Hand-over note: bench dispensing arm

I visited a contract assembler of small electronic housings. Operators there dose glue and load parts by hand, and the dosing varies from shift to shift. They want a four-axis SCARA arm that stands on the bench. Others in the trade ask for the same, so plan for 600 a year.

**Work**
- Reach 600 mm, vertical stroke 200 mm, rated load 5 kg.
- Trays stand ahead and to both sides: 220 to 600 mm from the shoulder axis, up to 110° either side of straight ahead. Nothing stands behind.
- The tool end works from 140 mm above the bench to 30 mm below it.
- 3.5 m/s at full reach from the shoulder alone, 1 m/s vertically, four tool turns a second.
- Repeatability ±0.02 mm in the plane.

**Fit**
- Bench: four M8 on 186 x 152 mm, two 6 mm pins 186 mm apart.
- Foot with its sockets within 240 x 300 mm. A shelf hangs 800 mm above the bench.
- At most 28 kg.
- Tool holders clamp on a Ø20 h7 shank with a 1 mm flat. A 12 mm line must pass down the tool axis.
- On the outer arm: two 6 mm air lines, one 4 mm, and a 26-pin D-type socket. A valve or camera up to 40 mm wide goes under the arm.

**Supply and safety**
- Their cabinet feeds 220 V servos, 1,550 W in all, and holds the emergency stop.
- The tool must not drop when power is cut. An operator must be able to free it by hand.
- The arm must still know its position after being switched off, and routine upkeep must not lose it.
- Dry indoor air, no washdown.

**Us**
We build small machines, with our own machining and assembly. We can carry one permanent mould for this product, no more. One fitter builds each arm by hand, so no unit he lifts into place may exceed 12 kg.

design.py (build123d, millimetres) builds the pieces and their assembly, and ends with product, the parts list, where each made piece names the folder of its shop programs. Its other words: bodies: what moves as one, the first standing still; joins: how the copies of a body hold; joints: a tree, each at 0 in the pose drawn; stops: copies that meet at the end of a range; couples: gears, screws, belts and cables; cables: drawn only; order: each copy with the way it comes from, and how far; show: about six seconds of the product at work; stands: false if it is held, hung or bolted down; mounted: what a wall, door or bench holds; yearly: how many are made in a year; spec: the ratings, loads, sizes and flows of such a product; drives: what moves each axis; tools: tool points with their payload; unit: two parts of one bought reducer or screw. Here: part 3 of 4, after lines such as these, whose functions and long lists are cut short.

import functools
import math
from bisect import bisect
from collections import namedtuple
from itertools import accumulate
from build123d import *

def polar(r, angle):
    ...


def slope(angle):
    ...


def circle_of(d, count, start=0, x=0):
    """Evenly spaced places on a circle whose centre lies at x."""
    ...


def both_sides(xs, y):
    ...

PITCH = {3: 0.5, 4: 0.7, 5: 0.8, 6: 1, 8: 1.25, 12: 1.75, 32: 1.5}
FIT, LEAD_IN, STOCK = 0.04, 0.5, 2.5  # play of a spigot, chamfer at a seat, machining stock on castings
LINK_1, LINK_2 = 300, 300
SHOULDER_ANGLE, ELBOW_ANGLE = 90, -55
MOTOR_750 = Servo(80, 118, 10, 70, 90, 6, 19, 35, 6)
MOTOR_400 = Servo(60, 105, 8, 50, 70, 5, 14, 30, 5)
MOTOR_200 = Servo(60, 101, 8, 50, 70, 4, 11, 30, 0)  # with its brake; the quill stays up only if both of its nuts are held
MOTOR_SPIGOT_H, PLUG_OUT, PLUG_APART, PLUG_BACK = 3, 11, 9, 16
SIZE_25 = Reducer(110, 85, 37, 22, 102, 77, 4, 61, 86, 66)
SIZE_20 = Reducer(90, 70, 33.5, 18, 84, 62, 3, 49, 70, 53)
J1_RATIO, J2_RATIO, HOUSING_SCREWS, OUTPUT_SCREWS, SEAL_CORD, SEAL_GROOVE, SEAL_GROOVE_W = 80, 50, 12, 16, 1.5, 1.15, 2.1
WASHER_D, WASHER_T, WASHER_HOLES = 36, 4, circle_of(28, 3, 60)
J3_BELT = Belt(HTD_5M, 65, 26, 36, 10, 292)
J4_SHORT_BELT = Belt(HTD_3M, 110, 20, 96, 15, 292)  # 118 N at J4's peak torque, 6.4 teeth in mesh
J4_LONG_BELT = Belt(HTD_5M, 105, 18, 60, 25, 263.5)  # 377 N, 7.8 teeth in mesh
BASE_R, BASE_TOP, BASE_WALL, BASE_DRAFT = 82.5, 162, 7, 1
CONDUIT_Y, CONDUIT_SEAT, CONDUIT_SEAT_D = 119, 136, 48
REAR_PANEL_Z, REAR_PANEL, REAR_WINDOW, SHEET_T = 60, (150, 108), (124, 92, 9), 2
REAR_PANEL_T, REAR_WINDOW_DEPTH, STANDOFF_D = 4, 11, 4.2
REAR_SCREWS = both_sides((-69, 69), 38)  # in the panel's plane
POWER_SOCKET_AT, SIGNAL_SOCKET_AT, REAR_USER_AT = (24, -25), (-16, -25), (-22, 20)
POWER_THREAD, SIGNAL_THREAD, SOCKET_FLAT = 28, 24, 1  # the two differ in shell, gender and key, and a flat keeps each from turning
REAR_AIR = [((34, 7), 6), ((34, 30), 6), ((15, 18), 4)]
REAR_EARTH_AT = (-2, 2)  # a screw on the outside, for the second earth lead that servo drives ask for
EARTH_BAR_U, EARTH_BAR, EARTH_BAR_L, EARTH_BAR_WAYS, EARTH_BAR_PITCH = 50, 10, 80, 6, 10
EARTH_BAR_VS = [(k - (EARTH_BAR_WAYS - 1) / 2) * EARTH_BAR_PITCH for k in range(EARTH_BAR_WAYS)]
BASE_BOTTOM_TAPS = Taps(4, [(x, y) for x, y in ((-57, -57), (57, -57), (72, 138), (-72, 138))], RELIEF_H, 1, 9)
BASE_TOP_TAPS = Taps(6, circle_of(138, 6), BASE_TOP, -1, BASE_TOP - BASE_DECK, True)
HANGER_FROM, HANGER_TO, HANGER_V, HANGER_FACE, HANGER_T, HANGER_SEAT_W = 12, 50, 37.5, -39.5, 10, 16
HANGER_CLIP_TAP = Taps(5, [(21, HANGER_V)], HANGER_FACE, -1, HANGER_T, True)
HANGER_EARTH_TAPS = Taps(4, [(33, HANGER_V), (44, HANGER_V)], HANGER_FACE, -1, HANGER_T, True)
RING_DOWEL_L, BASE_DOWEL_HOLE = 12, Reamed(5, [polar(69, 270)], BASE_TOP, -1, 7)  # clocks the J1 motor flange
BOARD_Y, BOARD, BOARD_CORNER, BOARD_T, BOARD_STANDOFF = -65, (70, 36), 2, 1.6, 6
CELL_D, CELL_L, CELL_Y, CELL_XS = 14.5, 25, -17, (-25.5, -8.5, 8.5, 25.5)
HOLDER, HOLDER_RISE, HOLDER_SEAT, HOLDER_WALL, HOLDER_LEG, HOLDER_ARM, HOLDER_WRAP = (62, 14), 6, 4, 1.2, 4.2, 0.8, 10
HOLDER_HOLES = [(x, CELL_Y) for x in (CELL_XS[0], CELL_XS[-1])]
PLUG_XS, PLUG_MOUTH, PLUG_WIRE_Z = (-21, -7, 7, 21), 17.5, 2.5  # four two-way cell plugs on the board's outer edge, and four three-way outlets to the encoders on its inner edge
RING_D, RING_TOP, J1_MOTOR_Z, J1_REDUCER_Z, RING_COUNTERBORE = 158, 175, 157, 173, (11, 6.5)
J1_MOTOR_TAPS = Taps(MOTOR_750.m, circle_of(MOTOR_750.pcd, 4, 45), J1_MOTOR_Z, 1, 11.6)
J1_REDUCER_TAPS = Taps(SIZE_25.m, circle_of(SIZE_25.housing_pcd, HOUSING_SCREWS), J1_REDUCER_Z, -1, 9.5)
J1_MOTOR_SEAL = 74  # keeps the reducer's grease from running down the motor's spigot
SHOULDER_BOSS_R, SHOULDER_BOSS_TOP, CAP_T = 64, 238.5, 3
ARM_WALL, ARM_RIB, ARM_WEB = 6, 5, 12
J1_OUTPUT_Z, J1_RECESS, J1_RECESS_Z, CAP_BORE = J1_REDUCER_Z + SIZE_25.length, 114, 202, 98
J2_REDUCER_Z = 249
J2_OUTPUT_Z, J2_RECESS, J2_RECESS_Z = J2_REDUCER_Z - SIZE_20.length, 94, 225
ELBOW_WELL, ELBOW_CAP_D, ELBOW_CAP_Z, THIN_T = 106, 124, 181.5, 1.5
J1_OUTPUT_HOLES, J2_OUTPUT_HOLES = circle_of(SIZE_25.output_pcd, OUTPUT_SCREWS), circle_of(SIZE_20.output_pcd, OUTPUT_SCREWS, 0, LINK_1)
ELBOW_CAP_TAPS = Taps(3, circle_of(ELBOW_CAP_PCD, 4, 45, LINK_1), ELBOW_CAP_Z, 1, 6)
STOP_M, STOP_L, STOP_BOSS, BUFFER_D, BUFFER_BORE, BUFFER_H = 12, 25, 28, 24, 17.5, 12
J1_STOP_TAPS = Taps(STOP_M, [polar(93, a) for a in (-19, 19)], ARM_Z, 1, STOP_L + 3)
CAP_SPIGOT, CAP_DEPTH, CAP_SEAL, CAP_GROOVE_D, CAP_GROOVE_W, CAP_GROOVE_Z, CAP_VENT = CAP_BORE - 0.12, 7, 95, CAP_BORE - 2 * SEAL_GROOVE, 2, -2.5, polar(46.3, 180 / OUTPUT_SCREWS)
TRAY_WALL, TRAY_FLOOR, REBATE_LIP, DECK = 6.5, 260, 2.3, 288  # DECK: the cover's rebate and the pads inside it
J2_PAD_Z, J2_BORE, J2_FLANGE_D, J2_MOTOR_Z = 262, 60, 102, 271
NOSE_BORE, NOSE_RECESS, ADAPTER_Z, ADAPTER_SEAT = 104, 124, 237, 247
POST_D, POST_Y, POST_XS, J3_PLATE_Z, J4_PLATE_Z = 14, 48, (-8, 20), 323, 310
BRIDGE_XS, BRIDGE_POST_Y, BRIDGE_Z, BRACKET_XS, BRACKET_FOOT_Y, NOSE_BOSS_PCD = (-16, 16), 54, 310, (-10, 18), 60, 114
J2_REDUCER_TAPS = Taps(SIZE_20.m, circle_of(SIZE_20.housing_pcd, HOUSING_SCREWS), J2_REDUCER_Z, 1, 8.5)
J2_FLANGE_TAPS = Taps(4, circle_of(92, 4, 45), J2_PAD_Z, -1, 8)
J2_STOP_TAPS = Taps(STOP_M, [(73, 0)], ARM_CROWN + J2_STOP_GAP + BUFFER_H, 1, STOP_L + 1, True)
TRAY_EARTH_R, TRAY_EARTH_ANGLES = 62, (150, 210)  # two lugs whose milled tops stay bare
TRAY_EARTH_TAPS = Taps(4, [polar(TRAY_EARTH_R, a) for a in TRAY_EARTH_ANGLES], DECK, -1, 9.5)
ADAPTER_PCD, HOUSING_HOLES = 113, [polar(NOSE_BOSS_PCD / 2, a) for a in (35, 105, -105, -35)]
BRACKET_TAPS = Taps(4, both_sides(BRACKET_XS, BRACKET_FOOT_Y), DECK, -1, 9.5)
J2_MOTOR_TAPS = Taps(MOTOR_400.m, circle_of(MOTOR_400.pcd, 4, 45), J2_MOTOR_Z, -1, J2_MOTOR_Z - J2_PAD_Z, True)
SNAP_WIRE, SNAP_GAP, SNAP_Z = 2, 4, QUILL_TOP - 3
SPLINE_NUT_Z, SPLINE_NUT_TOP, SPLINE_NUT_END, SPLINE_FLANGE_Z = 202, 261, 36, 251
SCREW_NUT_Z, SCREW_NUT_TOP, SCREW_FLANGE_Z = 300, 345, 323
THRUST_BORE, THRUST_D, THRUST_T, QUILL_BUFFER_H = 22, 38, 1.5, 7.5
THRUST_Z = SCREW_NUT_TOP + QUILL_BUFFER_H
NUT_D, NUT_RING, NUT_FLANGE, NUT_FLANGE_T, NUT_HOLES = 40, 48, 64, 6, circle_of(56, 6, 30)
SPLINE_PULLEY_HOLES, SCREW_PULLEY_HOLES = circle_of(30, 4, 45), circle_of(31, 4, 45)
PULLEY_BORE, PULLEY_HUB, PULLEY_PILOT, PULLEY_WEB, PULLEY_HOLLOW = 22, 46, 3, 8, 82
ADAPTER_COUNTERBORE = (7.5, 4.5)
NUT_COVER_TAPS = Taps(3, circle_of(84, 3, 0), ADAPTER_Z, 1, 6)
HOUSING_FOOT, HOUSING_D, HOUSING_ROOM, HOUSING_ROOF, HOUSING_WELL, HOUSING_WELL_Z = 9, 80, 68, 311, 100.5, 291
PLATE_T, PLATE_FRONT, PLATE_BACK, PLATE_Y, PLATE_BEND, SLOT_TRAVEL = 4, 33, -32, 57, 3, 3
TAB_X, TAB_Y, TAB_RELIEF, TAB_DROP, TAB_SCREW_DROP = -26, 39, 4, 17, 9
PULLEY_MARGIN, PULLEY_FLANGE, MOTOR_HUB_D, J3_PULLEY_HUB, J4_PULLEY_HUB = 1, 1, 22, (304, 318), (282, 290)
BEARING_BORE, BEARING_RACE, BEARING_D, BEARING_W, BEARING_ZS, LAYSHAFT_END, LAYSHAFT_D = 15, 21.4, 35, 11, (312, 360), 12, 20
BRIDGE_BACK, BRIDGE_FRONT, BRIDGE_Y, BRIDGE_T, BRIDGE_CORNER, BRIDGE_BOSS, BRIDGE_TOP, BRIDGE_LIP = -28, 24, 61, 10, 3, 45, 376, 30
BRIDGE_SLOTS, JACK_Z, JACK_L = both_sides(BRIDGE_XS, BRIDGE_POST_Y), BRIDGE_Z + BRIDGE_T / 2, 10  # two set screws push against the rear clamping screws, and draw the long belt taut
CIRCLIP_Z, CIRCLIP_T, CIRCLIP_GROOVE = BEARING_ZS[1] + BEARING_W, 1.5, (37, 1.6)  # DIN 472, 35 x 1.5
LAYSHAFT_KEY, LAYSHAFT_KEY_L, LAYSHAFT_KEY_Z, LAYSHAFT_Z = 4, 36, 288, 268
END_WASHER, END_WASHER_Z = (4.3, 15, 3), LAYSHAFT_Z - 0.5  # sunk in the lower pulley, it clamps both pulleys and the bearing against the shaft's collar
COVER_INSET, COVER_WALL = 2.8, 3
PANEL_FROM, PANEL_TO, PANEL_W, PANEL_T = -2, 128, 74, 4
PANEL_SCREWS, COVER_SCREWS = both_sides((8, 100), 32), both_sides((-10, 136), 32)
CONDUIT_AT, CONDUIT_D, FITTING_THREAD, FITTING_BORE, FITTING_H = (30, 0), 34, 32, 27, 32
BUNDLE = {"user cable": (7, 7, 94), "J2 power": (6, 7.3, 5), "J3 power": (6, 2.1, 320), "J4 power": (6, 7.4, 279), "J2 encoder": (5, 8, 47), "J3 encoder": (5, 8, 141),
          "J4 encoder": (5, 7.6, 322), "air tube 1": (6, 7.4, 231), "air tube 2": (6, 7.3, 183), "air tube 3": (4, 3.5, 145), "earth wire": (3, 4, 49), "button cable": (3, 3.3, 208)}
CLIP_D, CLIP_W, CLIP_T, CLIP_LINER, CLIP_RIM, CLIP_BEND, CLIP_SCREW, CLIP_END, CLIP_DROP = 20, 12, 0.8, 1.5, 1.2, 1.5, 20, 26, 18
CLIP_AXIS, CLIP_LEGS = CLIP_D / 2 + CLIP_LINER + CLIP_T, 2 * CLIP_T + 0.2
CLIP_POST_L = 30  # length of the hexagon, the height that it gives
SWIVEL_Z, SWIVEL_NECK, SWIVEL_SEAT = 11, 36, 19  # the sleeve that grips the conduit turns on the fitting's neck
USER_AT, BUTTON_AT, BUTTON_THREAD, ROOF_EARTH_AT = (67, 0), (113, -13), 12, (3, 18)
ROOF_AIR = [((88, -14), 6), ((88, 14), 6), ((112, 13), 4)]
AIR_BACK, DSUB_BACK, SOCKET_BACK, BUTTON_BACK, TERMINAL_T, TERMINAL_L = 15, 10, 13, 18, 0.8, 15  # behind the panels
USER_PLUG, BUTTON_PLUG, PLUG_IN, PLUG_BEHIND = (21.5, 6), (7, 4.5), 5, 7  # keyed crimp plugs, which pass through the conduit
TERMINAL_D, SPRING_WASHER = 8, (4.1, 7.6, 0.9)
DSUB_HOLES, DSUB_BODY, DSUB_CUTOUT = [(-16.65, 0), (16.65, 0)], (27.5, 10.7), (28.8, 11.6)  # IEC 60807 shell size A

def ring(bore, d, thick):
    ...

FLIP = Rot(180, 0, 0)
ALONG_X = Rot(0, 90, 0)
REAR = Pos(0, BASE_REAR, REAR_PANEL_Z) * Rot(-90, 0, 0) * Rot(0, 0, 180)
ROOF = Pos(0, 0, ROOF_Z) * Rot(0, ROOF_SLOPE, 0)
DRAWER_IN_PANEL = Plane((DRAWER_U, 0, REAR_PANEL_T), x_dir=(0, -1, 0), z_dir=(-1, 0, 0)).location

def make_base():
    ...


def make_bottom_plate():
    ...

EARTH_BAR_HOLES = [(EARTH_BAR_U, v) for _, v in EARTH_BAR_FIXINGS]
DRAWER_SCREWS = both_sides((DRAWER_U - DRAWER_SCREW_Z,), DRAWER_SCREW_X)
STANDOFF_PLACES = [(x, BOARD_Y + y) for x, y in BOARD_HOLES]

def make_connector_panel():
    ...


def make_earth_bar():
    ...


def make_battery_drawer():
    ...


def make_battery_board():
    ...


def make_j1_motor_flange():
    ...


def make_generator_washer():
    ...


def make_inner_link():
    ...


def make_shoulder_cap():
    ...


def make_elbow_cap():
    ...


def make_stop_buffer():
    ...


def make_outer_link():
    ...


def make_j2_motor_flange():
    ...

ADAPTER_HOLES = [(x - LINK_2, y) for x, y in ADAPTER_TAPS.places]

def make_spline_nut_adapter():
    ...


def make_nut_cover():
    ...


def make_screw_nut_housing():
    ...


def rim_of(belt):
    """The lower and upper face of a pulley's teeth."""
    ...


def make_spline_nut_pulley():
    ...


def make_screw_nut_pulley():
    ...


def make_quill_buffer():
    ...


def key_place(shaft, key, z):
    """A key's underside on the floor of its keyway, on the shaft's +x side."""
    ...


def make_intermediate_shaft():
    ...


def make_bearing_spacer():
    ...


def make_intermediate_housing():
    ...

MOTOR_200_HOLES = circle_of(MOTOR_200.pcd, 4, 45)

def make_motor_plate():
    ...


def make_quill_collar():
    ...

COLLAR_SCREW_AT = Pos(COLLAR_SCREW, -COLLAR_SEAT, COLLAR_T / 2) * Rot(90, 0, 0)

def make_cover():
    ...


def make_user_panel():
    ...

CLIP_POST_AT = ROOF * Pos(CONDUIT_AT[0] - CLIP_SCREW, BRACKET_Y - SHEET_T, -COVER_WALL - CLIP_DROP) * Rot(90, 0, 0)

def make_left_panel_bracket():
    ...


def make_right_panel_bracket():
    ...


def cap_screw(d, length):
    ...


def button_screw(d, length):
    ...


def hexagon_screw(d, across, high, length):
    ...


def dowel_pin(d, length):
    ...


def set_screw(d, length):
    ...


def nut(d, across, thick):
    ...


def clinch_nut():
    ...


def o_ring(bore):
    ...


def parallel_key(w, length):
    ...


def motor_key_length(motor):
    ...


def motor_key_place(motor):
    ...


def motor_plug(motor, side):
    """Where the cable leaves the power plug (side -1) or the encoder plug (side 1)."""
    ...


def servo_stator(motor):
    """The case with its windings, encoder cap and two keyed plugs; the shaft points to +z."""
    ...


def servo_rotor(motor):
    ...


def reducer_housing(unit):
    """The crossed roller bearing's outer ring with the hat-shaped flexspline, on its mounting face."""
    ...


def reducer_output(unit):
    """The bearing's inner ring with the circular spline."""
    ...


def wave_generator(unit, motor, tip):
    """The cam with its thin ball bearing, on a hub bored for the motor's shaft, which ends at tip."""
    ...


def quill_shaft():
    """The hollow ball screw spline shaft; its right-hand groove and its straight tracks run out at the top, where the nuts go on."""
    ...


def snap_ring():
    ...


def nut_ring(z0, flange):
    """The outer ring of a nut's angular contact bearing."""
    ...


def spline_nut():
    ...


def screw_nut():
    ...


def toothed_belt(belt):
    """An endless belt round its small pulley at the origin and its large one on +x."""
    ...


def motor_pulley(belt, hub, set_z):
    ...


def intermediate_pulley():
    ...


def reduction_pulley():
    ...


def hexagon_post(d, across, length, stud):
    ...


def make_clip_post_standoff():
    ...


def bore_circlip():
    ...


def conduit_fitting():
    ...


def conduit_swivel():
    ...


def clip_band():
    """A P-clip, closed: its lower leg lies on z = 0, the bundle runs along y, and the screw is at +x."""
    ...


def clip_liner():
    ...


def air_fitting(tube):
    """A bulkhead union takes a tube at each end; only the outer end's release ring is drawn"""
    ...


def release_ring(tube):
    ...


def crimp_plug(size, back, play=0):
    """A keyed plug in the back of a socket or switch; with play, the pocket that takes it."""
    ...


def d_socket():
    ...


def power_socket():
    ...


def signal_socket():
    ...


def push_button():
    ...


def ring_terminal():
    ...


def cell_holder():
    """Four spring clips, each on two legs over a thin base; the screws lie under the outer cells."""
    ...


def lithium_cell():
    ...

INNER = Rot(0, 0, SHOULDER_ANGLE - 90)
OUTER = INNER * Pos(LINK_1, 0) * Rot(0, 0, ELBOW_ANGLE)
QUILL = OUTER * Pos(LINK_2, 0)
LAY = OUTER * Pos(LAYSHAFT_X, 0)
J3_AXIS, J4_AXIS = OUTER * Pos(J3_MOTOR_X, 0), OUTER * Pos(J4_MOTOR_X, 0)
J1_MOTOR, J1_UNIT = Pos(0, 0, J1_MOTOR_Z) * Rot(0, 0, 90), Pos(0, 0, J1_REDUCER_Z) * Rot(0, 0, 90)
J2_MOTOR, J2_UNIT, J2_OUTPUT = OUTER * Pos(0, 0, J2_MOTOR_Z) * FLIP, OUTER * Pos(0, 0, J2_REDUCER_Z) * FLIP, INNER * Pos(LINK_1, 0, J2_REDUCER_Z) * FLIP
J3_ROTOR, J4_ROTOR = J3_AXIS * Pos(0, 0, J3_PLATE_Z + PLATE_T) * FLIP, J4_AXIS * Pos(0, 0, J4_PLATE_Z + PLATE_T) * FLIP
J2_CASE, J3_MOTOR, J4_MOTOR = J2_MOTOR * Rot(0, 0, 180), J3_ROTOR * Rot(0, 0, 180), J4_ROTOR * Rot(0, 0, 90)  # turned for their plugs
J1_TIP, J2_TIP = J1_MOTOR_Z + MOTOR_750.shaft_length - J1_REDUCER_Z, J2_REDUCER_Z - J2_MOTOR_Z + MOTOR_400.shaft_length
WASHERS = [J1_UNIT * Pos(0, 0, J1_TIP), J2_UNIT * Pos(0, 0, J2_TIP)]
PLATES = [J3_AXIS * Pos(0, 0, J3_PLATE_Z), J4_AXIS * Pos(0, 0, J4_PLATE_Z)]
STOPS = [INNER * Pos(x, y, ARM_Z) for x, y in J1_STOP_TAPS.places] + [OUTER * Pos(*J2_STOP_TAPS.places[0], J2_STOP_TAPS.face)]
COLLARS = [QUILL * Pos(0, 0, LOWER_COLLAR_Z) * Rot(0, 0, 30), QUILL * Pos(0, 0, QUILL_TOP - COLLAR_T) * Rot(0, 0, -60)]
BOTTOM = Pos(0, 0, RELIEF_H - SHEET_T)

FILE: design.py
DRAWER, CELL_Z = REAR * DRAWER_IN_PANEL, SHEET_T + HOLDER_RISE + CELL_D / 2
BAR_AT = REAR * Pos(EARTH_BAR_U, 0, -EARTH_BAR / 2)
PANEL = OUTER * ROOF * Pos(0, 0, -COVER_WALL)
REAR_FACE, PANEL_FACE = REAR * Pos(0, 0, REAR_PANEL_T), PANEL * Pos(0, 0, PANEL_T)
# The ring terminals: one under the user panel, two on the base's post, two on the outer link, and six on the earth bar.
EARTHS = [PANEL * Pos(*ROOF_EARTH_AT) * Rot(0, 0, -90) * FLIP,
          *(REAR * Pos(u, v, HANGER_FACE) * Rot(0, 0, -90) for u, v in HANGER_EARTH_TAPS.places),
          *(OUTER * Pos(x, y, DECK) * Rot(0, 0, turn + math.copysign(90, y)) for (x, y), turn in zip(TRAY_EARTH_TAPS.places, TRAY_EARTH_ANGLES))]
BAR_EARTHS = [BAR_AT * Pos(EARTH_BAR / 2, v) * ALONG_X for v in EARTH_BAR_VS]
OUTER_EARTH, BAR_SCREWS = REAR_FACE * Pos(*REAR_EARTH_AT), [REAR_FACE * Pos(*at) for at in EARTH_BAR_HOLES]
FITTINGS = [Pos(0, CONDUIT_Y, CONDUIT_SEAT), PANEL_FACE * Pos(*CONDUIT_AT)]
ARCH_WAY = math.degrees(math.atan2(FITTINGS[1].position.Y - CONDUIT_Y, FITTINGS[1].position.X))
CLIPS = [REAR * Pos(*HANGER_CLIP_TAP.places[0], HANGER_FACE) * Pos(-CLIP_SCREW, 0), OUTER * CLIP_POST_AT * Pos(CLIP_SCREW, 0, CLIP_POST_L) * Rot(0, 0, 180)]
BRACKET_NUTS = sorted(PANEL_SCREWS + COVER_SCREWS, key=lambda place: -place[1])  # the left bracket's first
USER_SOCKETS = [face * Pos(*at) * Rot(0, 0, 90) for face, at in ((REAR_FACE, REAR_USER_AT), (PANEL_FACE, USER_AT))]
J3_SET_Z, J4_SET_Z = sum(J3_PULLEY_HUB) / 2, J4_PULLEY_HUB[1] - 3
TENSION_TIP = POST_XS[0] - POST_D / 2 - (STOCK + TAB_SCREW_DROP + 1.5) * slope(1.2)


def above(frame, places, z):
    return [frame * Pos(x, y, z) for x, y in places]


def below(frame, places, z):
    return [frame * Pos(x, y, z) * FLIP for x, y in places]


def air_places(tube, behind=False):
    frames = ((REAR, REAR_AIR), (PANEL, ROOF_AIR)) if behind else ((REAR_FACE, REAR_AIR), (PANEL_FACE, ROOF_AIR))
    return [frame * Pos(*at) * (FLIP if behind else Location()) for frame, ports in frames for at, size in ports if size == tube]


def set_screw_places(frame, z, first, second):
    """Two set screws, on +x and +y, whose tips lie at the radii given."""
    return [frame * Rot(0, 0, turn) * Pos(tip + 5, 0, z) * ALONG_X for turn, tip in ((0, first), (90, second))]


def tension_places(x):
    return [plate * Pos(x, y, -TAB_SCREW_DROP) * Rot(0, -90, 0) for plate in PLATES for y in (POST_Y, -POST_Y)]


if __name__ == "__main__":
    washer, plate, buffer, collar = make_generator_washer(), make_motor_plate(), make_stop_buffer(), make_quill_collar()
    fitting, swivel, user_socket, user_plug, terminal, cell = conduit_fitting(), conduit_swivel(), d_socket(), crimp_plug(USER_PLUG, DSUB_BACK), ring_terminal(), lithium_cell()
    stator_200, rotor_200, grub, jack_screw, tension_screw = servo_stator(MOTOR_200), servo_rotor(MOTOR_200), set_screw(4, 5), set_screw(4, JACK_L), hexagon_screw(4, 7, 2.8, 20)
    inner_ring, outer_ring = ring(BEARING_BORE, BEARING_RACE, BEARING_W), ring(BEARING_RACE + 0.2, BEARING_D, BEARING_W)
    air_6, air_4, release_6, release_4, nut_14, nut_12 = air_fitting(6), air_fitting(4), release_ring(6), release_ring(4), nut(14, 17, 4), nut(12, 14, 3)
    standoff, jack_post = ring(3, STANDOFF_D, BOARD_STANDOFF), hexagon_post(3, 4.5, 5, 5)
    flat_washer, lock_nut, bracket_nut, spring_washer, band, liner = ring(5.3, 10, 1), nut(4, 7, 3.2), clinch_nut(), ring(*SPRING_WASHER), clip_band(), clip_liner()
    flat, round_side = MOTOR_200.shaft / 2 - 1, MOTOR_200.shaft / 2
    assembly = Compound(children=[
        Location() * make_base(),  # Base-1
        BOTTOM * make_bottom_plate(),  # Bottom plate-1
        *[at * button_screw(4, 10) for at in below(BOTTOM, BASE_BOTTOM_TAPS.places, 0)],  # Bottom screw
        DRAWER * make_battery_drawer(),  # Battery drawer-1
        *[at * button_screw(4, 6) for at in above(REAR_FACE, DRAWER_SCREWS, SHEET_T)],  # Drawer screw, nylon patch lock
        *[at * standoff for at in above(DRAWER, STANDOFF_PLACES, 0)],  # Board standoff
        DRAWER * Pos(0, BOARD_Y, BOARD_STANDOFF) * make_battery_board(),  # Battery board-1
        *[at * button_screw(3, 6) for at in above(DRAWER, STANDOFF_PLACES, BOARD_STANDOFF + BOARD_T)],  # Board screw
        DRAWER * Pos(0, CELL_Y, SHEET_T) * cell_holder(),  # Cell holder-1
        *[at * button_screw(3, 6) for at in above(DRAWER, HOLDER_HOLES, SHEET_T + HOLDER_SEAT)],  # Holder screw
        *[DRAWER * Pos(x, CELL_Y, CELL_Z) * Rot(90, 0, 0) * cell for x in CELL_XS],  # Encoder battery
        REAR * make_connector_panel(),  # Connector panel-1
        *[at * button_screw(4, 10) for at in above(REAR_FACE, REAR_SCREWS, 0)],  # Connector panel screw
        REAR_FACE * Pos(*POWER_SOCKET_AT) * power_socket(),  # Power socket-1
        REAR_FACE * Pos(*SIGNAL_SOCKET_AT) * signal_socket(),  # Signal socket-1
        REAR * Pos(*POWER_SOCKET_AT) * FLIP * nut(POWER_THREAD, 33, 5),  # Power socket nut-1
        REAR * Pos(*SIGNAL_SOCKET_AT) * FLIP * nut(SIGNAL_THREAD, 29, 5),  # Signal socket nut-1
        *[at * user_socket for at in USER_SOCKETS],  # User socket
        *[at * user_plug for at in USER_SOCKETS],  # User plug
        *[at * jack_post for frame in USER_SOCKETS for at in above(frame, DSUB_HOLES, 1)],  # Jack post
        *[at * air_6 for at in air_places(6)],  # Air fitting 6 mm
        *[at * release_6 for at in air_places(6)],  # Release ring 6 mm
        *[at * nut_14 for at in air_places(6, True)],  # Panel nut M14
        *[at * air_4 for at in air_places(4)],  # Air fitting 4 mm
        *[at * release_4 for at in air_places(4)],  # Release ring 4 mm
        *[at * nut_12 for at in air_places(4, True) + below(PANEL, [BUTTON_AT], 0)],  # Panel nut M12
        BAR_AT * make_earth_bar(),  # Earth bar-1
        *[at * terminal for at in EARTHS + BAR_EARTHS],  # Earth terminal
        *[at * Pos(0, 0, TERMINAL_T) * spring_washer for at in EARTHS + BAR_EARTHS],  # Earth washer
        *[at * spring_washer for at in (OUTER_EARTH, *BAR_SCREWS)],  # Earth washer
        EARTHS[0] * Pos(0, 0, TERMINAL_T + SPRING_WASHER[2]) * button_screw(4, 6),  # Panel earth screw-1
        OUTER_EARTH * Pos(0, 0, SPRING_WASHER[2]) * button_screw(4, 6),  # Panel earth screw-2
        *[at * Pos(0, 0, TERMINAL_T + SPRING_WASHER[2]) * button_screw(4, 10) for at in EARTHS[1:] + BAR_EARTHS],  # Earth screw
        *[at * Pos(0, 0, SPRING_WASHER[2]) * cap_screw(4, 12) for at in BAR_SCREWS],  # Earth bar screw
        *[at * fitting for at in FITTINGS],  # Conduit fitting
        *[at * swivel for at in FITTINGS],  # Conduit swivel
        *[at * band for at in CLIPS],  # Harness clip
        *[at * liner for at in CLIPS],  # Clip liner
        *[at * Pos(CLIP_SCREW, 0, CLIP_LEGS) * flat_washer for at in CLIPS],  # Clip washer
        *[at * Pos(CLIP_SCREW, 0, CLIP_LEGS + 1) * cap_screw(5, 12) for at in CLIPS],  # Clip screw, thread lock

        Pos(*BASE_DOWEL_HOLE.places[0], BASE_TOP - BASE_DOWEL_HOLE.depth) * dowel_pin(BASE_DOWEL_HOLE.d, RING_DOWEL_L),  # Flange dowel-1
        Location() * make_j1_motor_flange(),  # J1 motor flange-1
        *[at * cap_screw(6, 20) for at in above(Location(), BASE_TOP_TAPS.places, RING_TOP - RING_COUNTERBORE[1])],  # J1 flange screw
        J1_MOTOR * Pos(0, 0, SEAL_GROOVE / 2) * o_ring(J1_MOTOR_SEAL),  # J1 motor O-ring-1
        J1_MOTOR * servo_stator(MOTOR_750),  # J1 motor stator-1
        J1_MOTOR * servo_rotor(MOTOR_750),  # J1 motor rotor-1
        *[at * cap_screw(6, 20) for at in below(Location(), J1_MOTOR_TAPS.places, J1_MOTOR_Z - MOTOR_750.flange)],  # J1 motor screw
        J1_MOTOR * motor_key_place(MOTOR_750) * parallel_key(MOTOR_750.key, motor_key_length(MOTOR_750)),  # J1 key-1
        J1_UNIT * reducer_housing(SIZE_25),  # J1 reducer housing-1
        J1_UNIT * reducer_output(SIZE_25),  # J1 reducer output-1
        J1_UNIT * wave_generator(SIZE_25, MOTOR_750, J1_TIP),  # J1 wave generator-1
        J1_UNIT * Pos(0, 0, SEAL_GROOVE / 2) * o_ring(SIZE_25.housing_seal),  # J1 housing O-ring-1
        J1_UNIT * Pos(0, 0, SIZE_25.length - SEAL_GROOVE / 2) * o_ring(SIZE_25.output_seal),  # J1 output O-ring-1
        *[at * cap_screw(4, 30) for at in above(Location(), J1_REDUCER_TAPS.places, J1_REDUCER_Z + SIZE_25.ring)],  # J1 reducer screw, thread lock
        *[at * washer for at in WASHERS],  # Generator washer
        *[at * Pos(0, 0, WASHER_T) * cap_screw(4, 12) for at in WASHERS],  # Shaft end screw, thread lock
        *[at * cap_screw(3, 10) for frame in WASHERS for at in above(frame, WASHER_HOLES, WASHER_T)],  # Generator screw, thread lock
        INNER * make_inner_link(),  # Inner link-1
        *[at * cap_screw(4, 20) for at in above(INNER, J1_OUTPUT_HOLES, J1_OUTPUT_Z + ARM_WEB)],  # J1 output screw, thread lock
        INNER * Pos(0, 0, SHOULDER_BOSS_TOP) * make_shoulder_cap(),  # Shoulder cap-1
        INNER * Pos(0, 0, SHOULDER_BOSS_TOP + CAP_GROOVE_Z - CAP_GROOVE_W / 2) * o_ring(CAP_BORE - SEAL_GROOVE - SEAL_CORD),  # Cap O-ring-1
        *[at * FLIP * cap_screw(STOP_M, STOP_L) for at in STOPS],  # Stop screw, thread lock
        *[at * buffer for at in STOPS],  # Stop buffer
        *[at * cap_screw(3, 20) for at in below(INNER, J2_OUTPUT_HOLES, J2_OUTPUT_Z - ARM_WEB)],  # J2 output screw, thread lock
        INNER * Pos(LINK_1, 0, ELBOW_CAP_Z - THIN_T) * make_elbow_cap(),  # Elbow cap-1
        *[at * button_screw(3, 6) for at in below(INNER, ELBOW_CAP_TAPS.places, ELBOW_CAP_Z - THIN_T)],  # Elbow cap screw, thread lock
        OUTER * make_outer_link(),  # Outer link-1
        J2_UNIT * reducer_housing(SIZE_20),  # J2 reducer housing-1
        J2_OUTPUT * reducer_output(SIZE_20),  # J2 reducer output-1
        J2_UNIT * wave_generator(SIZE_20, MOTOR_400, J2_TIP),  # J2 wave generator-1
        J2_UNIT * Pos(0, 0, SEAL_GROOVE / 2) * o_ring(SIZE_20.housing_seal),  # J2 housing O-ring-1
        J2_OUTPUT * Pos(0, 0, SIZE_20.length - SEAL_GROOVE / 2) * o_ring(SIZE_20.output_seal),  # J2 output O-ring-1
        *[at * cap_screw(3, 25) for at in below(OUTER, J2_REDUCER_TAPS.places, J2_REDUCER_Z - SIZE_20.ring)],  # J2 reducer screw, thread lock
        OUTER * make_j2_motor_flange(),  # J2 motor flange-1
        *[at * cap_screw(4, 16) for at in above(OUTER, J2_FLANGE_TAPS.places, J2_MOTOR_Z)],  # J2 flange screw
        J2_CASE * servo_stator(MOTOR_400),  # J2 motor stator-1
        J2_MOTOR * servo_rotor(MOTOR_400),  # J2 motor rotor-1
        *[at * cap_screw(5, 16) for at in above(OUTER, J2_MOTOR_TAPS.places, J2_MOTOR_Z + MOTOR_400.flange)],  # J2 motor screw
        J2_MOTOR * motor_key_place(MOTOR_400) * parallel_key(MOTOR_400.key, motor_key_length(MOTOR_400)),  # J2 key-1
        QUILL * make_spline_nut_adapter(),  # Spline nut adapter-1
        *[at * cap_screw(4, 16) for at in below(QUILL, ADAPTER_HOLES, ADAPTER_Z + ADAPTER_COUNTERBORE[1])],  # Adapter screw
        QUILL * nut_ring(ADAPTER_Z + 1, SPLINE_FLANGE_Z),  # Spline nut bearing ring-1
        QUILL * spline_nut(),  # Spline nut-1
        *[at * cap_screw(4, 16) for at in above(QUILL, NUT_HOLES, SPLINE_FLANGE_Z + NUT_FLANGE_T)],  # Spline nut screw
        QUILL * make_spline_nut_pulley(),  # Spline nut pulley-1
        *[at * cap_screw(4, 16) for at in above(QUILL, SPLINE_PULLEY_HOLES, SPLINE_NUT_TOP + PULLEY_WEB)],  # Spline pulley screw, thread lock
        QUILL * Pos(0, 0, ADAPTER_Z - THIN_T) * make_nut_cover(),  # Nut cover-1
        *[at * button_screw(3, 6) for at in below(QUILL, NUT_COVER_TAPS.places, ADAPTER_Z - THIN_T)],  # Nut cover screw, nylon patch lock
        QUILL * make_screw_nut_housing(),  # Screw nut housing-1
        *[at * flat_washer for at in above(QUILL, HOUSING_HOLES, DECK + HOUSING_FOOT)],  # Nut housing washer
        *[at * cap_screw(5, 20) for at in above(QUILL, HOUSING_HOLES, DECK + HOUSING_FOOT + 1)],  # Nut housing screw
        QUILL * nut_ring(SCREW_NUT_Z + 4, SCREW_FLANGE_Z),  # Ball screw nut bearing ring-1
        QUILL * screw_nut(),  # Ball screw nut-1
        *[at * cap_screw(4, 16) for at in above(QUILL, NUT_HOLES, SCREW_FLANGE_Z + NUT_FLANGE_T)],  # Ball screw nut screw
        QUILL * make_screw_nut_pulley(),  # Screw nut pulley-1
        *[at * cap_screw(4, 16) for at in below(QUILL, SCREW_PULLEY_HOLES, rim_of(J3_BELT)[0])],  # Screw pulley screw, thread lock
        QUILL * Pos(0, 0, SCREW_NUT_TOP) * make_quill_buffer(),  # Quill buffer-1
        QUILL * Pos(0, 0, THRUST_Z) * ring(THRUST_BORE, THRUST_D, THRUST_T),  # Thrust washer-1
        QUILL * quill_shaft(),  # Quill-1
        QUILL * Pos(0, 0, SNAP_Z) * snap_ring(),  # Quill snap ring-1
        *[at * collar for at in COLLARS],  # Quill collar
        *[at * COLLAR_SCREW_AT * cap_screw(4, 12) for at in COLLARS],  # Collar screw, thread lock
        LAY * make_intermediate_housing(),  # Intermediate housing-1
        *[at * flat_washer for at in above(LAY, BRIDGE_SLOTS, BRIDGE_Z + BRIDGE_T)],  # Housing washer
        *[at * cap_screw(5, 20) for at in above(LAY, BRIDGE_SLOTS, BRIDGE_Z + BRIDGE_T + 1)],  # Intermediate housing screw
        *[LAY * Pos(BRIDGE_XS[0] - 2.5 - JACK_L, y, JACK_Z) * Rot(0, -90, 0) * jack_screw for y in (BRIDGE_POST_Y, -BRIDGE_POST_Y)],  # Housing jack screw, thread lock
        LAY * make_intermediate_shaft(),  # Intermediate shaft-1
        *[LAY * Pos(0, 0, z) * inner_ring for z in BEARING_ZS],  # Bearing inner ring
        *[LAY * Pos(0, 0, z) * outer_ring for z in BEARING_ZS],  # Bearing outer ring
        LAY * make_bearing_spacer(),  # Bearing spacer-1
        LAY * Pos(0, 0, CIRCLIP_Z) * bore_circlip(),  # Circlip-1
        LAY * key_place(LAYSHAFT_END, LAYSHAFT_KEY, LAYSHAFT_KEY_Z) * parallel_key(LAYSHAFT_KEY, LAYSHAFT_KEY_L),  # Pulley key-1
        LAY * reduction_pulley(),  # Reduction pulley-1
        LAY * intermediate_pulley(),  # Intermediate pulley-1
        LAY * Pos(0, 0, END_WASHER_Z) * FLIP * ring(*END_WASHER),  # Pulley washer-1
        LAY * Pos(0, 0, END_WASHER_Z - END_WASHER[2]) * FLIP * button_screw(4, 10),  # Pulley end screw, thread lock-1
        LAY * toothed_belt(J4_LONG_BELT),  # J4 long belt-1
        J4_AXIS * toothed_belt(J4_SHORT_BELT),  # J4 short belt-1
        J3_AXIS * toothed_belt(J3_BELT),  # J3 belt-1
        *[at * plate for at in PLATES],  # Motor plate
        *[at * flat_washer for frame in PLATES for at in above(frame, both_sides(POST_XS, POST_Y), PLATE_T)],  # Plate washer
        *[at * cap_screw(5, 16) for frame in PLATES for at in above(frame, both_sides(POST_XS, POST_Y), PLATE_T + 1)],  # Plate screw
        *[at * tension_screw for at in tension_places(TENSION_TIP - 20)],  # Tension screw
        *[at * lock_nut for at in tension_places(TAB_X - PLATE_T)],  # Tension nut
        *[at * cap_screw(4, 12) for frame in PLATES for at in above(frame, MOTOR_200_HOLES, PLATE_T + MOTOR_200.flange)],  # Quill motor screw, thread lock
        J3_MOTOR * stator_200,  # J3 motor stator-1
        J3_ROTOR * rotor_200,  # J3 motor rotor-1
        J3_AXIS * motor_pulley(J3_BELT, J3_PULLEY_HUB, J3_SET_Z),  # J3 motor pulley-1
        *[at * grub for at in set_screw_places(J3_AXIS, J3_SET_Z, flat, round_side)],  # J3 pulley set screw, thread lock
        J4_MOTOR * stator_200,  # J4 motor stator-1
        J4_ROTOR * rotor_200,  # J4 motor rotor-1
        J4_AXIS * motor_pulley(J4_SHORT_BELT, J4_PULLEY_HUB, J4_SET_Z),  # J4 motor pulley-1
        *[at * grub for at in set_screw_places(J4_AXIS, J4_SET_Z, flat, round_side)],  # J4 pulley set screw, thread lock
        OUTER * make_left_panel_bracket(),  # Left panel bracket-1
        OUTER * make_right_panel_bracket(),  # Right panel bracket-1
        *[at * button_screw(4, 10) for at in above(OUTER, BRACKET_TAPS.places, DECK + SHEET_T)],  # Bracket screw, thread lock
        *[at * bracket_nut for at in below(PANEL, BRACKET_NUTS, -SHEET_T)],  # Bracket nut
        OUTER * CLIP_POST_AT * make_clip_post_standoff(),  # Clip standoff-1
        OUTER * CLIP_POST_AT * Pos(0, 0, -SHEET_T) * FLIP * nut(5, 8, 4.7),  # Standoff nut, thread lock-1
        PANEL * make_user_panel(),  # User panel-1
        *[at * button_screw(4, 8) for at in above(PANEL_FACE, PANEL_SCREWS, 0)],  # User panel screw
        PANEL * Pos(*CONDUIT_AT) * FLIP * nut(FITTING_THREAD, 41, 6),  # Conduit lock nut-1
        PANEL_FACE * Pos(*BUTTON_AT) * push_button(),  # Brake release button-1
        PANEL_FACE * Pos(*BUTTON_AT) * crimp_plug(BUTTON_PLUG, BUTTON_BACK),  # Button plug-1
        OUTER * make_cover(),  # Cover-1
        *[at * button_screw(4, 8) for at in above(OUTER * ROOF, COVER_SCREWS, 0)],  # Cover screw, nylon patch lock
    ])


# ---------------------------------------------------------------- harness

def spot(body, frame, at=(0, 0, 0), way=None):
    """A point of a cable, with its direction, given in a frame."""
    point = (frame * Pos(*at)).position
    out = [body, [round(v, 2) for v in point]]
    return out + [[round(v, 3) for v in ((frame * Pos(Vector(at) + Vector(way))).position - point).normalized()]] if way else out


ARCH = Pos(0, CONDUIT_Y, 0) * Rot(0, 0, ARCH_WAY)  # the conduit's plane
ARCH_POINTS = [("base", 0, 400, 3), ("inner link", 220, 650, 92)]  # body, along, height, heading from upright
UP, DOWN = (0, 0, 1), (0, 0, -1)
# Each lead's place in the back of its socket, and how far behind that the cables' jackets end.
SOCKET_LEADS = ({lead: (POWER_SOCKET_AT, 8, turn) for lead, turn in (("socket earth lead", 0), ("J4 power", 45), ("J3 power", 100), ("button cable", 180), ("J2 power", 260), ("J1 power", 315))}
                | {f"J{k} encoder": (SIGNAL_SOCKET_AT, 6.5, turn) for k, turn in ((4, 45), (3, 135), (2, 225), (1, 315))})
JACKET_END = 8


def bundle_places(along, across):
    """A lead's place in the lower and the upper fitting, off the conduit's middle by along (toward the arch's inside) and across."""
    return Vector(along, across).rotate(Axis.Z, ARCH_WAY), Vector(-along, across).rotate(Axis.Z, ARCH_WAY - ELBOW_ANGLE - SHOULDER_ANGLE + 90)


def through_conduit(along=0, across=0):
    (x, y, _), (u, v, _) = bundle_places(along, across)
    return [*(spot("base", FITTINGS[0], (x, y, z), UP) for z in (SWIVEL_SEAT, FITTING_H + 8)),
            *(spot(body, ARCH * Pos(s, 0, z) * Rot(0, heading, 0), (along, across, 0), UP) for body, s, z, heading in ARCH_POINTS),
            *(spot("outer link", FITTINGS[1], (u, v, z), DOWN) for z in (FITTING_H + 4, SWIVEL_SEAT))]


def through_clip(body, k, place, way):
    middle = Location((CLIPS[k] * Pos(0, 0, CLIP_AXIS)).position, FITTINGS[k].orientation)
    return [spot(body, middle, (place.X, place.Y, side * way[2] * CLIP_W / 2), way) for side in (-1, 1)]


def cable(name, d, finish, *through):
    return {"name": name, "d": d, "finish": finish, "through": list(through)}


def from_rear(at, back):
    return spot("base", REAR_FACE, (*at, -back), DOWN)


def behind(lead, back):
    """Where a lead leaves the power or the signal socket, or lies so far behind it."""
    at, r, turn = SOCKET_LEADS[lead]
    return from_rear(tuple(Vector(at) + polar(r, turn))[:2], SOCKET_BACK + back)


def from_socket(lead):
    return [behind(lead, 0), behind(lead, JACKET_END)]


def branch(lead, way):
    """A core that leaves its cable at the end of the jacket, and doesn't go to the socket."""
    return in_base(*behind(lead, JACKET_END)[1], way)


def to_j1(side):
    """The J1 motor has straight plugs."""
    x, y, z = motor_plug(MOTOR_750, side)
    return spot("base", J1_MOTOR, (x + PLUG_OUT / 2, y, z + PLUG_OUT), (-1, 0, 0))


def to_motor(frame, motor, side):
    return spot("outer link", frame, motor_plug(motor, side), UP)


def in_base(x, y, z, way):
    return spot("base", Location(), (x, y, z), way)


def in_cover(x, y, z, way):
    return spot("outer link", OUTER, (x, y, z), way)


def to_roof(at, back):
    return spot("outer link", PANEL_FACE, (*at, -back), UP)


def in_drawer(x, y, z, way):
    return spot("base", DRAWER, (x, y, z), way)


def on_board(x, side, way):
    """The mouth of a cell plug (side 1) or of an outlet (side -1)."""
    return in_drawer(x, BOARD_Y + side * PLUG_MOUTH, BOARD_STANDOFF + BOARD_T + PLUG_WIRE_Z, (0, way, 0))


def at_earth(body, k, way):
    return spot(body, (EARTHS + BAR_EARTHS)[k - 1], (TERMINAL_L, 0, 2.5), (way, 0, 0))


def bundled(name, finish, in_the_base, in_the_cover):
    d, r, turn = BUNDLE[name]
    lower, upper = bundle_places(*polar(r, turn))
    return cable(name, d, finish, *in_the_base, *through_clip("base", 0, lower, UP), *through_conduit(*polar(r, turn)), *through_clip("outer link", 1, upper, DOWN), *in_the_cover)


POWER, SIGNAL, AIR, EARTH, BACKUP = "orange rubber", "grey rubber", "blue plastic", "green rubber", "red plastic"
# Rails, all from the controller, which holds their fuses and the brakes' freewheel diodes, and whose emergency stop cuts the four drives and drops both brakes.
# The power socket has 12 pins for phases, 4 for brakes, 2 for the button and 1 for earth; the signal socket has 4 for each encoder. Every pin, plug and terminal takes one wire.
#   motor phases, 220 V: J1 4.8 A (14 A peak), J2 2.8 A, J3 and J4 1.6 A each; power socket, then a cable of 3 phases and earth to each motor's power plug
#   brakes, 24 V 0.3 A each: power socket, then a further pair in the J3 and J4 power cables; the release button bridges the controller's brake output, through the button cable
#   encoders, 5 V 0.15 A each with an RS-485 pair: signal socket, then a cable to each motor's encoder plug
#   encoder backup, 3.6 V 0.1 mA: four cells, their diodes and fuse on the battery board, and from each of its four outlets a pair that runs on in one encoder cable
#   user lines, 24 V 0.5 A: from the plug in the rear user socket to the plug in the one on the roof
#   protective earth: the power socket's earth pin, each motor's earth core and the lead to the base meet on the earth bar, which is screwed to the connector panel;
#   then base to outer link, and outer link to user panel. The inner link holds nothing live
# The harness is made up on the bench with the connector panel. Its far ends are keyed plugs, push-in tubes and a ring terminal, which go through the conduit one behind the other.
# Its leads are made for torsion, and twist between the two clips. They loop in the base, so that the connector panel draws out 120 and a hand reaches the post behind it.
# The backup pairs go with the drawer until it is clear of the panel; the cells are changed there one by one, while the others keep the count.
CABLES = [
    cable("corrugated conduit", CONDUIT_D, "black plastic", *through_conduit()),
    cable("J1 power", 7, POWER, *from_socket("J1 power"), in_base(-67, 74, 32, (-0.2, -0.9, 0.5)), in_base(-60, 64, 96, (0.7, 0.8, 1)), in_base(-11, 88, 96, (0.9, -0.1, -0.7)),
          to_j1(-1)),
    cable("J1 encoder", 5, SIGNAL, *from_socket("J1 encoder"), in_base(-30, 68, 19, (-1, 0.1, 0.2)), in_base(-47, 81, 28, (-0.4, 1, 0.7)), in_base(-34, 103, 56, (1, -0.1, 0.9)),
          to_j1(1)),
    bundled("J2 power", POWER, [*from_socket("J2 power"), in_base(-32, 63, 31, (0.7, -0.9, 0.5)), in_base(-10, 55, 43, (0.9, 0.2, 0.3)), in_base(8, 113, 77, (-0.1, 0.5, 1))],
            [in_cover(-36, -11, 370, (0.1, 0.3, -0.8)), to_motor(J2_CASE, MOTOR_400, -1)]),
    bundled("J2 encoder", SIGNAL, [*from_socket("J2 encoder"), in_base(22, 71, 11, (-1, -1, 0.1)), in_base(1, 65, 21, (-1, 0.4, 0.8)), in_base(8, 123, 79, (-0.1, 0, 1))],
            [in_cover(-33, 9, 374, (-0.3, 0, -1)), to_motor(J2_CASE, MOTOR_400, 1)]),
    bundled("J3 power", POWER, [*from_socket("J3 power"), in_base(-34, 47, 20, (1, -0.7, -0.6)), in_base(-9, 42, 18, (1, 0.2, 0.3)), in_base(8, 89, 49, (-0.3, 1, 0.7))],
            [in_cover(88, -60, 350, (1, 0, 0.3)), in_cover(168, -15, 434, (1, 0.6, -0.6)), to_motor(J3_MOTOR, MOTOR_200, -1)]),
    bundled("J3 encoder", SIGNAL, [*from_socket("J3 encoder"), in_base(8, 86, 74, (-1, -0.5, 0.3)), in_base(-45, 105, 53, (0, 0.8, -0.3)), in_base(-29, 132, 58, (1, 0.5, 0.9))],
            [in_cover(99, 22, 424, (0.8, 0.1, 0.3)), in_cover(134, 19, 437, (1, -0.2, 0.2)), to_motor(J3_MOTOR, MOTOR_200, 1)]),
    bundled("J4 power", POWER, [*from_socket("J4 power"), in_base(-39, 63, 14, (0.7, -1, 0)), in_base(-20, 51, 22, (1, -0.1, 0.8)), in_base(-4, 89, 61, (-0.1, 0.9, 0.7))],
            [in_cover(37, -15, 427, (1, -0.8, -0.8)), in_cover(70, -32, 418, (0.8, -0.3, -0.6)), to_motor(J4_MOTOR, MOTOR_200, -1)]),
    bundled("J4 encoder", SIGNAL, [*from_socket("J4 encoder"), in_base(-31, 71, 12, (0.3, -1, -0.3)), in_base(-14, 52, 17, (1, -0.3, 0.7)), in_base(3, 108, 78, (0.1, 0.5, 1))],
            [in_cover(30, -28, 422, (1, -0.9, -0.5)), in_cover(53, -35, 415, (1, 0, -0.7)), to_motor(J4_MOTOR, MOTOR_200, 1)]),
    bundled("button cable", "black rubber", [behind("button cable", 0), in_base(-21, 115, 23, (-0.8, -1, -0.7)), in_base(-52, 81, 32, (0.4, -0.7, 1)), in_base(-4, 118, 85, (0.1, 0.1, 1))],
            [in_cover(30, 0, 435, (0.4, -0.1, -0.9)), to_roof(BUTTON_AT, BUTTON_BACK + PLUG_BEHIND)]),
    bundled("user cable", SIGNAL, [from_rear(REAR_USER_AT, DSUB_BACK + PLUG_BEHIND), in_base(-28, 52, 100, (-0.7, -0.7, -1)), in_base(-37, 59, 53, (0.4, 1, -1)), in_base(0, 126, 81, (0.2, 0, 0.7))],
            [in_cover(11, 27, 391, (0.4, 0.3, -1)), in_cover(57, 51, 376, (1, 0.3, 0.6)), in_cover(73, 49, 398, (0.2, -0.4, 1)), to_roof(USER_AT, DSUB_BACK + PLUG_BEHIND)]),
    bundled("air tube 1", AIR, [from_rear(REAR_AIR[0][0], AIR_BACK), in_base(22, 66, 45, (0.1, 0, -0.7)), in_base(4, 90, 12, (-0.9, 1, 0)), in_base(-13, 115, 76, (0.7, -0.1, 1))],
            [in_cover(44, -8, 425, (0.9, -0.4, -0.6)), in_cover(70, -15, 425, (1, -0.1, 0.6)), to_roof(ROOF_AIR[0][0], AIR_BACK)]),
    bundled("air tube 2", AIR, [from_rear(REAR_AIR[1][0], AIR_BACK), in_base(22, 82, 35, (-0.2, 0.3, -1)), in_base(3, 107, 17, (-0.7, 1, 0.2)), in_base(-13, 124, 72, (0.2, -0.1, 0.7))],
            [in_cover(40, 2, 429, (0.9, -0.1, -0.9)), in_cover(60, 3, 422, (0.9, 0.2, 0.1)), to_roof(ROOF_AIR[1][0], AIR_BACK)]),
    bundled("air tube 3", AIR, [from_rear(REAR_AIR[2][0], AIR_BACK), in_base(-37, 82, 70, (0.4, -1, -0.8)), in_base(-18, 76, 55, (0.9, 0.4, -0.3)), in_base(-3, 122, 88, (0.1, -0.1, 1))],
            [in_cover(28, 4, 433, (0.4, 0.1, -1)), to_roof(ROOF_AIR[2][0], AIR_BACK)]),
    bundled("earth wire", EARTH, [at_earth("base", 2, 1), in_base(-22, 119, 51, (0.9, 0.1, -0.2)), in_base(4, 120, 83, (-0.2, -0.1, 1))],
            [in_cover(-41, 0, 361, (-0.5, 0, -1)), in_cover(-56, -2, 324, (-0.3, 0.1, -1)), at_earth("outer link", 4, -1)]),
    cable("socket earth lead", 3, EARTH, behind("socket earth lead", 0), in_base(-51, 114, 50, (-1, 0.5, 0.8)), at_earth("base", 8, -1)),
    cable("J1 earth core", 2, EARTH, branch("J1 power", (-1, -1, 0.3)), in_base(-54, 119, 43, (-1, 0.7, 0.6)), at_earth("base", 7, -1)),
    cable("J2 earth core", 2, EARTH, branch("J2 power", (-1, -0.8, -0.8)), in_base(-48, 115, 29, (-1, 0, 0.6)), at_earth("base", 6, -1)),
    cable("J3 earth core", 2, EARTH, branch("J3 power", (-0.8, -0.7, 0.7)), in_base(-33, 121, 52, (-0.9, -0.6, 0.8)), at_earth("base", 10, -1)),
    cable("J4 earth core", 2, EARTH, branch("J4 power", (-0.5, -1, 1)), in_base(-44, 114, 58, (-1, -0.1, 0.7)), at_earth("base", 9, -1)),
    cable("base earth lead", 3, EARTH, at_earth("base", 11, 1), in_base(-63, 77, 90, (-0.2, -1, -0.3)), in_base(-68, 63, 73, (-0.1, -0.3, -1)), in_base(-62, 80, 42, (0.4, 1, -0.2)),
          at_earth("base", 3, -1)),
    cable("user panel earth lead", 3, EARTH, at_earth("outer link", 5, 1), in_cover(-52, -5, 349, (0.4, -0.1, 1)), in_cover(-23, -13, 417, (0.4, -0.1, 1)),
          at_earth("outer link", 1, -1)),
    cable("J1 backup pair", 2, BACKUP, branch("J1 encoder", (0.6, -1, -0.5)), in_base(28, 76, 32, (0.3, -1, 0.3)), in_base(42, 59, 49, (0.9, 0.6, 1)), on_board(PLUG_XS[2], -1, 1)),
    cable("J2 backup pair", 2, BACKUP, branch("J2 encoder", (0.8, -1, -0.8)), in_base(33, 93, 19, (0.1, -1, -0.3)), in_base(43, 59, 34, (0.7, 0.6, 1)), on_board(PLUG_XS[3], -1, 1)),
    cable("J3 backup pair", 2, BACKUP, branch("J3 encoder", (0.6, -1, -0.2)), in_base(27, 109, 37, (0.1, -1, -0.1)), in_base(39, 57, 60, (0.6, 0.1, 1)), on_board(PLUG_XS[1], -1, 1)),
    cable("J4 backup pair", 2, BACKUP, branch("J4 encoder", (0.3, -1, 0.4)), in_base(28, 67, 63, (0.4, -1, 0.5)), in_base(38, 57, 74, (1, 0, 0.9)), on_board(PLUG_XS[0], -1, 1)),
    *(cable(f"cell lead {k}", 2, BACKUP, in_drawer(x, CELL_Y - CELL_L / 2, CELL_Z, (0, -1, 0)), on_board(plug, 1, -1)) for k, (x, plug) in enumerate(zip(CELL_XS, PLUG_XS), 1)),
]


# ---------------------------------------------------------------- product

def many(name, first, last=None):
    return [f"{name}-{k}" for k in (range(first, last + 1) if last else range(1, first + 1))]


def thread(d, start, end, male=False, pitch=None):
    return {"male": male, "d": d, "pitch": pitch or PITCH[d], "from": [round(v, 3) for v in start], "to": [round(v, 3) for v in end]}


def threads(d, places, z0, z1):
    return [thread(d, (x, y, z0), (x, y, z1)) for x, y in places]


def tapped(taps):
    return threads(taps.d, taps.places, taps.face, taps.face + taps.way * taps.depth)


def stem(d, pitch, length, male=True):
    return [thread(d, (0, 0, 0), (0, 0, length), male, pitch)]


def set_threads(z, inner, outer):
    return [thread(4, (inner, 0, z), (outer, 0, z)), thread(4, (0, inner, z), (0, outer, z))]


def made(name, material, finish, **more):
    return {name: {"folder": name.lower().replace(" ", "_"), "material": material, "finish": finish, **more}}


def bought(name, what, material, finish, grams, **more):
    return {name: {"bought": what, "material": material, "finish": finish, "grams": grams, **more}}


def standard(what, *names, finish="blackened steel"):
    return {name: {"bought": what, "finish": finish} for name in names}


def servo(joint, what, motor, grams):
    end = {"threads": threads(4, [(0, 0)], motor.shaft_length, motor.shaft_length - 11)} if motor.key else {}
    return bought(f"{joint} motor stator", what, "aluminium and steel", "black paint", grams * 0.78) | bought(f"{joint} motor rotor", what, "steel", "bright steel", grams * 0.22, **end)


def reducer(joint, what, unit, tip, grams):
    return (bought(f"{joint} reducer housing", what, "alloy steel", "blackened steel", grams * 0.45)
            | bought(f"{joint} reducer output", what, "alloy steel", "bright steel", grams * 0.4, threads=threads(unit.m, circle_of(unit.output_pcd, OUTPUT_SCREWS), unit.length, unit.length - 10))
            | bought(f"{joint} wave generator", what, "alloy steel", "bright steel", grams * 0.15, threads=threads(3, WASHER_HOLES, tip, tip - 7.5))
            | standard(f"ORING {unit.housing_seal}x{SEAL_CORD}", f"{joint} housing O-ring", finish="black rubber") | standard(f"ORING {unit.output_seal}x{SEAL_CORD}", f"{joint} output O-ring", finish="black rubber"))


def belt_piece(name, belt, grams):
    pitch = belt.tooth.pitch
    return bought(name, f"timing belt HTD {pitch}M, {pitch} mm pitch, {belt.width} wide, endless, {belt.teeth * pitch} long, {belt.teeth} teeth", "rubber", "black rubber", grams, flexible=True)


def pulley_piece(name, belt, teeth, bore, grams, set_z=None):
    what = f"timing pulley HTD {belt.tooth.pitch}M, {teeth} teeth, {belt.width} mm belt, bore {bore}" + ("" if set_z else ", keyway")
    return bought(name, what, "aluminium 6061", "aluminium", grams, **({"threads": set_threads(set_z, bore / 2, MOTOR_HUB_D / 2)} if set_z else {}))


ORANGE, CAST, BAR = "#f23c08 paint", "aluminium A356", "aluminium 6061-T6"
BALL_SCREW = "ball screw spline 20 x 20 lead, hollow shaft with rotary screw nut"
SPLINE = "rotary ball spline nut 20 with angular contact support bearing"
SERVO_200 = "AC servo motor 200 W, 220 V, 0.64 N m, 5000 rpm, 17 bit absolute encoder, spring-applied brake 1.3 N m, 24 V 7 W"
SWIVEL, P_CLIP = "swivel fitting M32 x 1.5 for corrugated conduit 34", f"long-legged P-clip, rubber-lined steel, {CLIP_D} x {CLIP_W}, M5 hole {CLIP_SCREW} off its axis"

D_SUB = "D-sub connector, 26 pins, high density, 3 A, with a latching crimp plug at its back"
BUTTON = "brake release switch, M12 stainless push type, normally open, 24 V 2 A, with a latching two-pin plug"
PIECES = (
    made("Base", CAST, ORANGE) | made("Inner link", CAST, ORANGE, threads=tapped(J1_STOP_TAPS)) | made("Outer link", CAST, ORANGE, threads=tapped(J2_STOP_TAPS))
    | made("Cover", "ABS", "white plastic") | made("Nut cover", "ABS", "black plastic")
    | made("Bottom plate", "steel DC01", "zinc steel") | made("Connector panel", "steel DC01", "zinc steel") | made("Motor plate", "steel DC01", "zinc steel")
    | made("Left panel bracket", "steel DC01", "zinc steel") | made("Right panel bracket", "steel DC01", "zinc steel")
    | made("User panel", "aluminium 5052-H32", "aluminium") | made("Elbow cap", "aluminium 5052-H32", ORANGE) | made("Shoulder cap", BAR, ORANGE)
    | made("J1 motor flange", BAR, "black anodised") | made("J2 motor flange", BAR, "aluminium")
    | made("Spline nut adapter", BAR, "aluminium") | made("Screw nut housing", BAR, "aluminium") | made("Intermediate housing", BAR, "aluminium")
    | made("Spline nut pulley", BAR, "grey anodised") | made("Screw nut pulley", BAR, "grey anodised") | made("Bearing spacer", BAR, "aluminium")
    | made("Generator washer", "steel C45", "blackened steel") | made("Intermediate shaft", "steel C45", "blackened steel")
    | made("Quill collar", "steel C45", "nickel") | made("Stop buffer", "TPU", "#e4e2c0 plastic") | made("Quill buffer", "TPU", "#e4e2c0 plastic") | made("Battery board", "FR4", "green")
    | made("Battery drawer", "steel DC01", "zinc steel") | made("Earth bar", "brass C360", "tin")
    | servo("J1", "AC servo motor 750 W, 220 V, 2.39 N m, 6000 rpm, 17 bit absolute encoder, shaft seal", MOTOR_750, 2500)
    | servo("J2", "AC servo motor 400 W, 220 V, 1.27 N m, 6000 rpm, 17 bit absolute encoder, shaft seal", MOTOR_400, 1250)
    | servo("J3", SERVO_200, MOTOR_200, 1150) | servo("J4", SERVO_200, MOTOR_200, 1150)
    | reducer("J1", f"strain wave reducer size 25, {J1_RATIO} to 1, with crossed roller bearing", SIZE_25, J1_TIP, 1310)
    | reducer("J2", f"strain wave reducer size 20, {J2_RATIO} to 1, with crossed roller bearing", SIZE_20, J2_TIP, 810)
    | standard(f"ORING {J1_MOTOR_SEAL}x{SEAL_CORD}", "J1 motor O-ring", finish="black rubber") | standard(f"ORING {CAP_SEAL}x{SEAL_CORD}", "Cap O-ring", finish="black rubber")
    | bought("Quill", BALL_SCREW, "hardened steel", "bright steel", 450)
    | bought("Ball screw nut", BALL_SCREW, "bearing steel", "bright steel", 260, threads=threads(4, SCREW_PULLEY_HOLES, SCREW_NUT_Z, SCREW_NUT_Z + 9))
    | bought("Ball screw nut bearing ring", BALL_SCREW, "bearing steel", "bright steel", 130)
    | bought("Spline nut", SPLINE, "bearing steel", "dark grey steel", 220, threads=threads(4, SPLINE_PULLEY_HOLES, SPLINE_NUT_TOP, SPLINE_NUT_TOP - 10))
    | bought("Spline nut bearing ring", SPLINE, "bearing steel", "bright steel", 110)
    | bought("Thrust washer", f"PTFE-faced thrust washer {THRUST_BORE} x {THRUST_D} x {THRUST_T}, steel-backed", "PTFE on steel", "dark grey plastic", 8)
    | bought("Quill snap ring", "round wire snap ring DIN 7993 A20, on a shaft 20, wire 2", "spring steel", "bright steel", 1.4)
    | belt_piece("J3 belt", J3_BELT, 12) | belt_piece("J4 short belt", J4_SHORT_BELT, 12) | belt_piece("J4 long belt", J4_LONG_BELT, 46)
    | pulley_piece("J3 motor pulley", J3_BELT, J3_BELT.small, MOTOR_200.shaft, 53, J3_SET_Z) | pulley_piece("J4 motor pulley", J4_SHORT_BELT, J4_SHORT_BELT.small, MOTOR_200.shaft, 15, J4_SET_Z)
    | pulley_piece("Reduction pulley", J4_SHORT_BELT, J4_SHORT_BELT.large, LAYSHAFT_END, 160) | pulley_piece("Intermediate pulley", J4_LONG_BELT, J4_LONG_BELT.small, LAYSHAFT_END, 32)
    | standard("BEARING 6202", "Bearing inner ring", "Bearing outer ring", finish="bright steel")
    | bought("Circlip", "bore circlip DIN 472 35 x 1.5, groove 37 x 1.6", "spring steel", "blackened steel", 3.3, flexible=True)
    | bought("J1 key", "parallel key DIN6885 A 6 x 6 x 25", "steel C45", "bright steel", 7) | bought("J2 key", "parallel key DIN6885 A 5 x 5 x 20", "steel C45", "bright steel", 4)
    | bought("Pulley key", "parallel key DIN6885 A 4 x 4 x 36", "steel C45", "bright steel", 4.4) | bought("Pulley washer", "shaft end washer 4.3 x 15 x 3", "steel", "zinc steel", 3.8)
    | bought("Conduit fitting", SWIVEL, "PA6", "black plastic", 18, threads=stem(FITTING_THREAD, 1.5, -11)) | bought("Conduit swivel", SWIVEL, "PA6", "black plastic", 14)
    | bought("Conduit lock nut", "lock nut M32 x 1.5", "PA6", "black plastic", 5, threads=stem(FITTING_THREAD, 1.5, 6, False))
    | bought("Power socket", "keyed circular connector M28, 19 pins, male, earth pin leading, 250 V 15 A", "zinc alloy", "nickel", 55, threads=stem(POWER_THREAD, 1, -SOCKET_BACK))
    | bought("Signal socket", "keyed circular connector M24, 16 pins, female, shielded, 60 V 3 A", "zinc alloy", "black paint", 42, threads=stem(SIGNAL_THREAD, 1, -SOCKET_BACK))
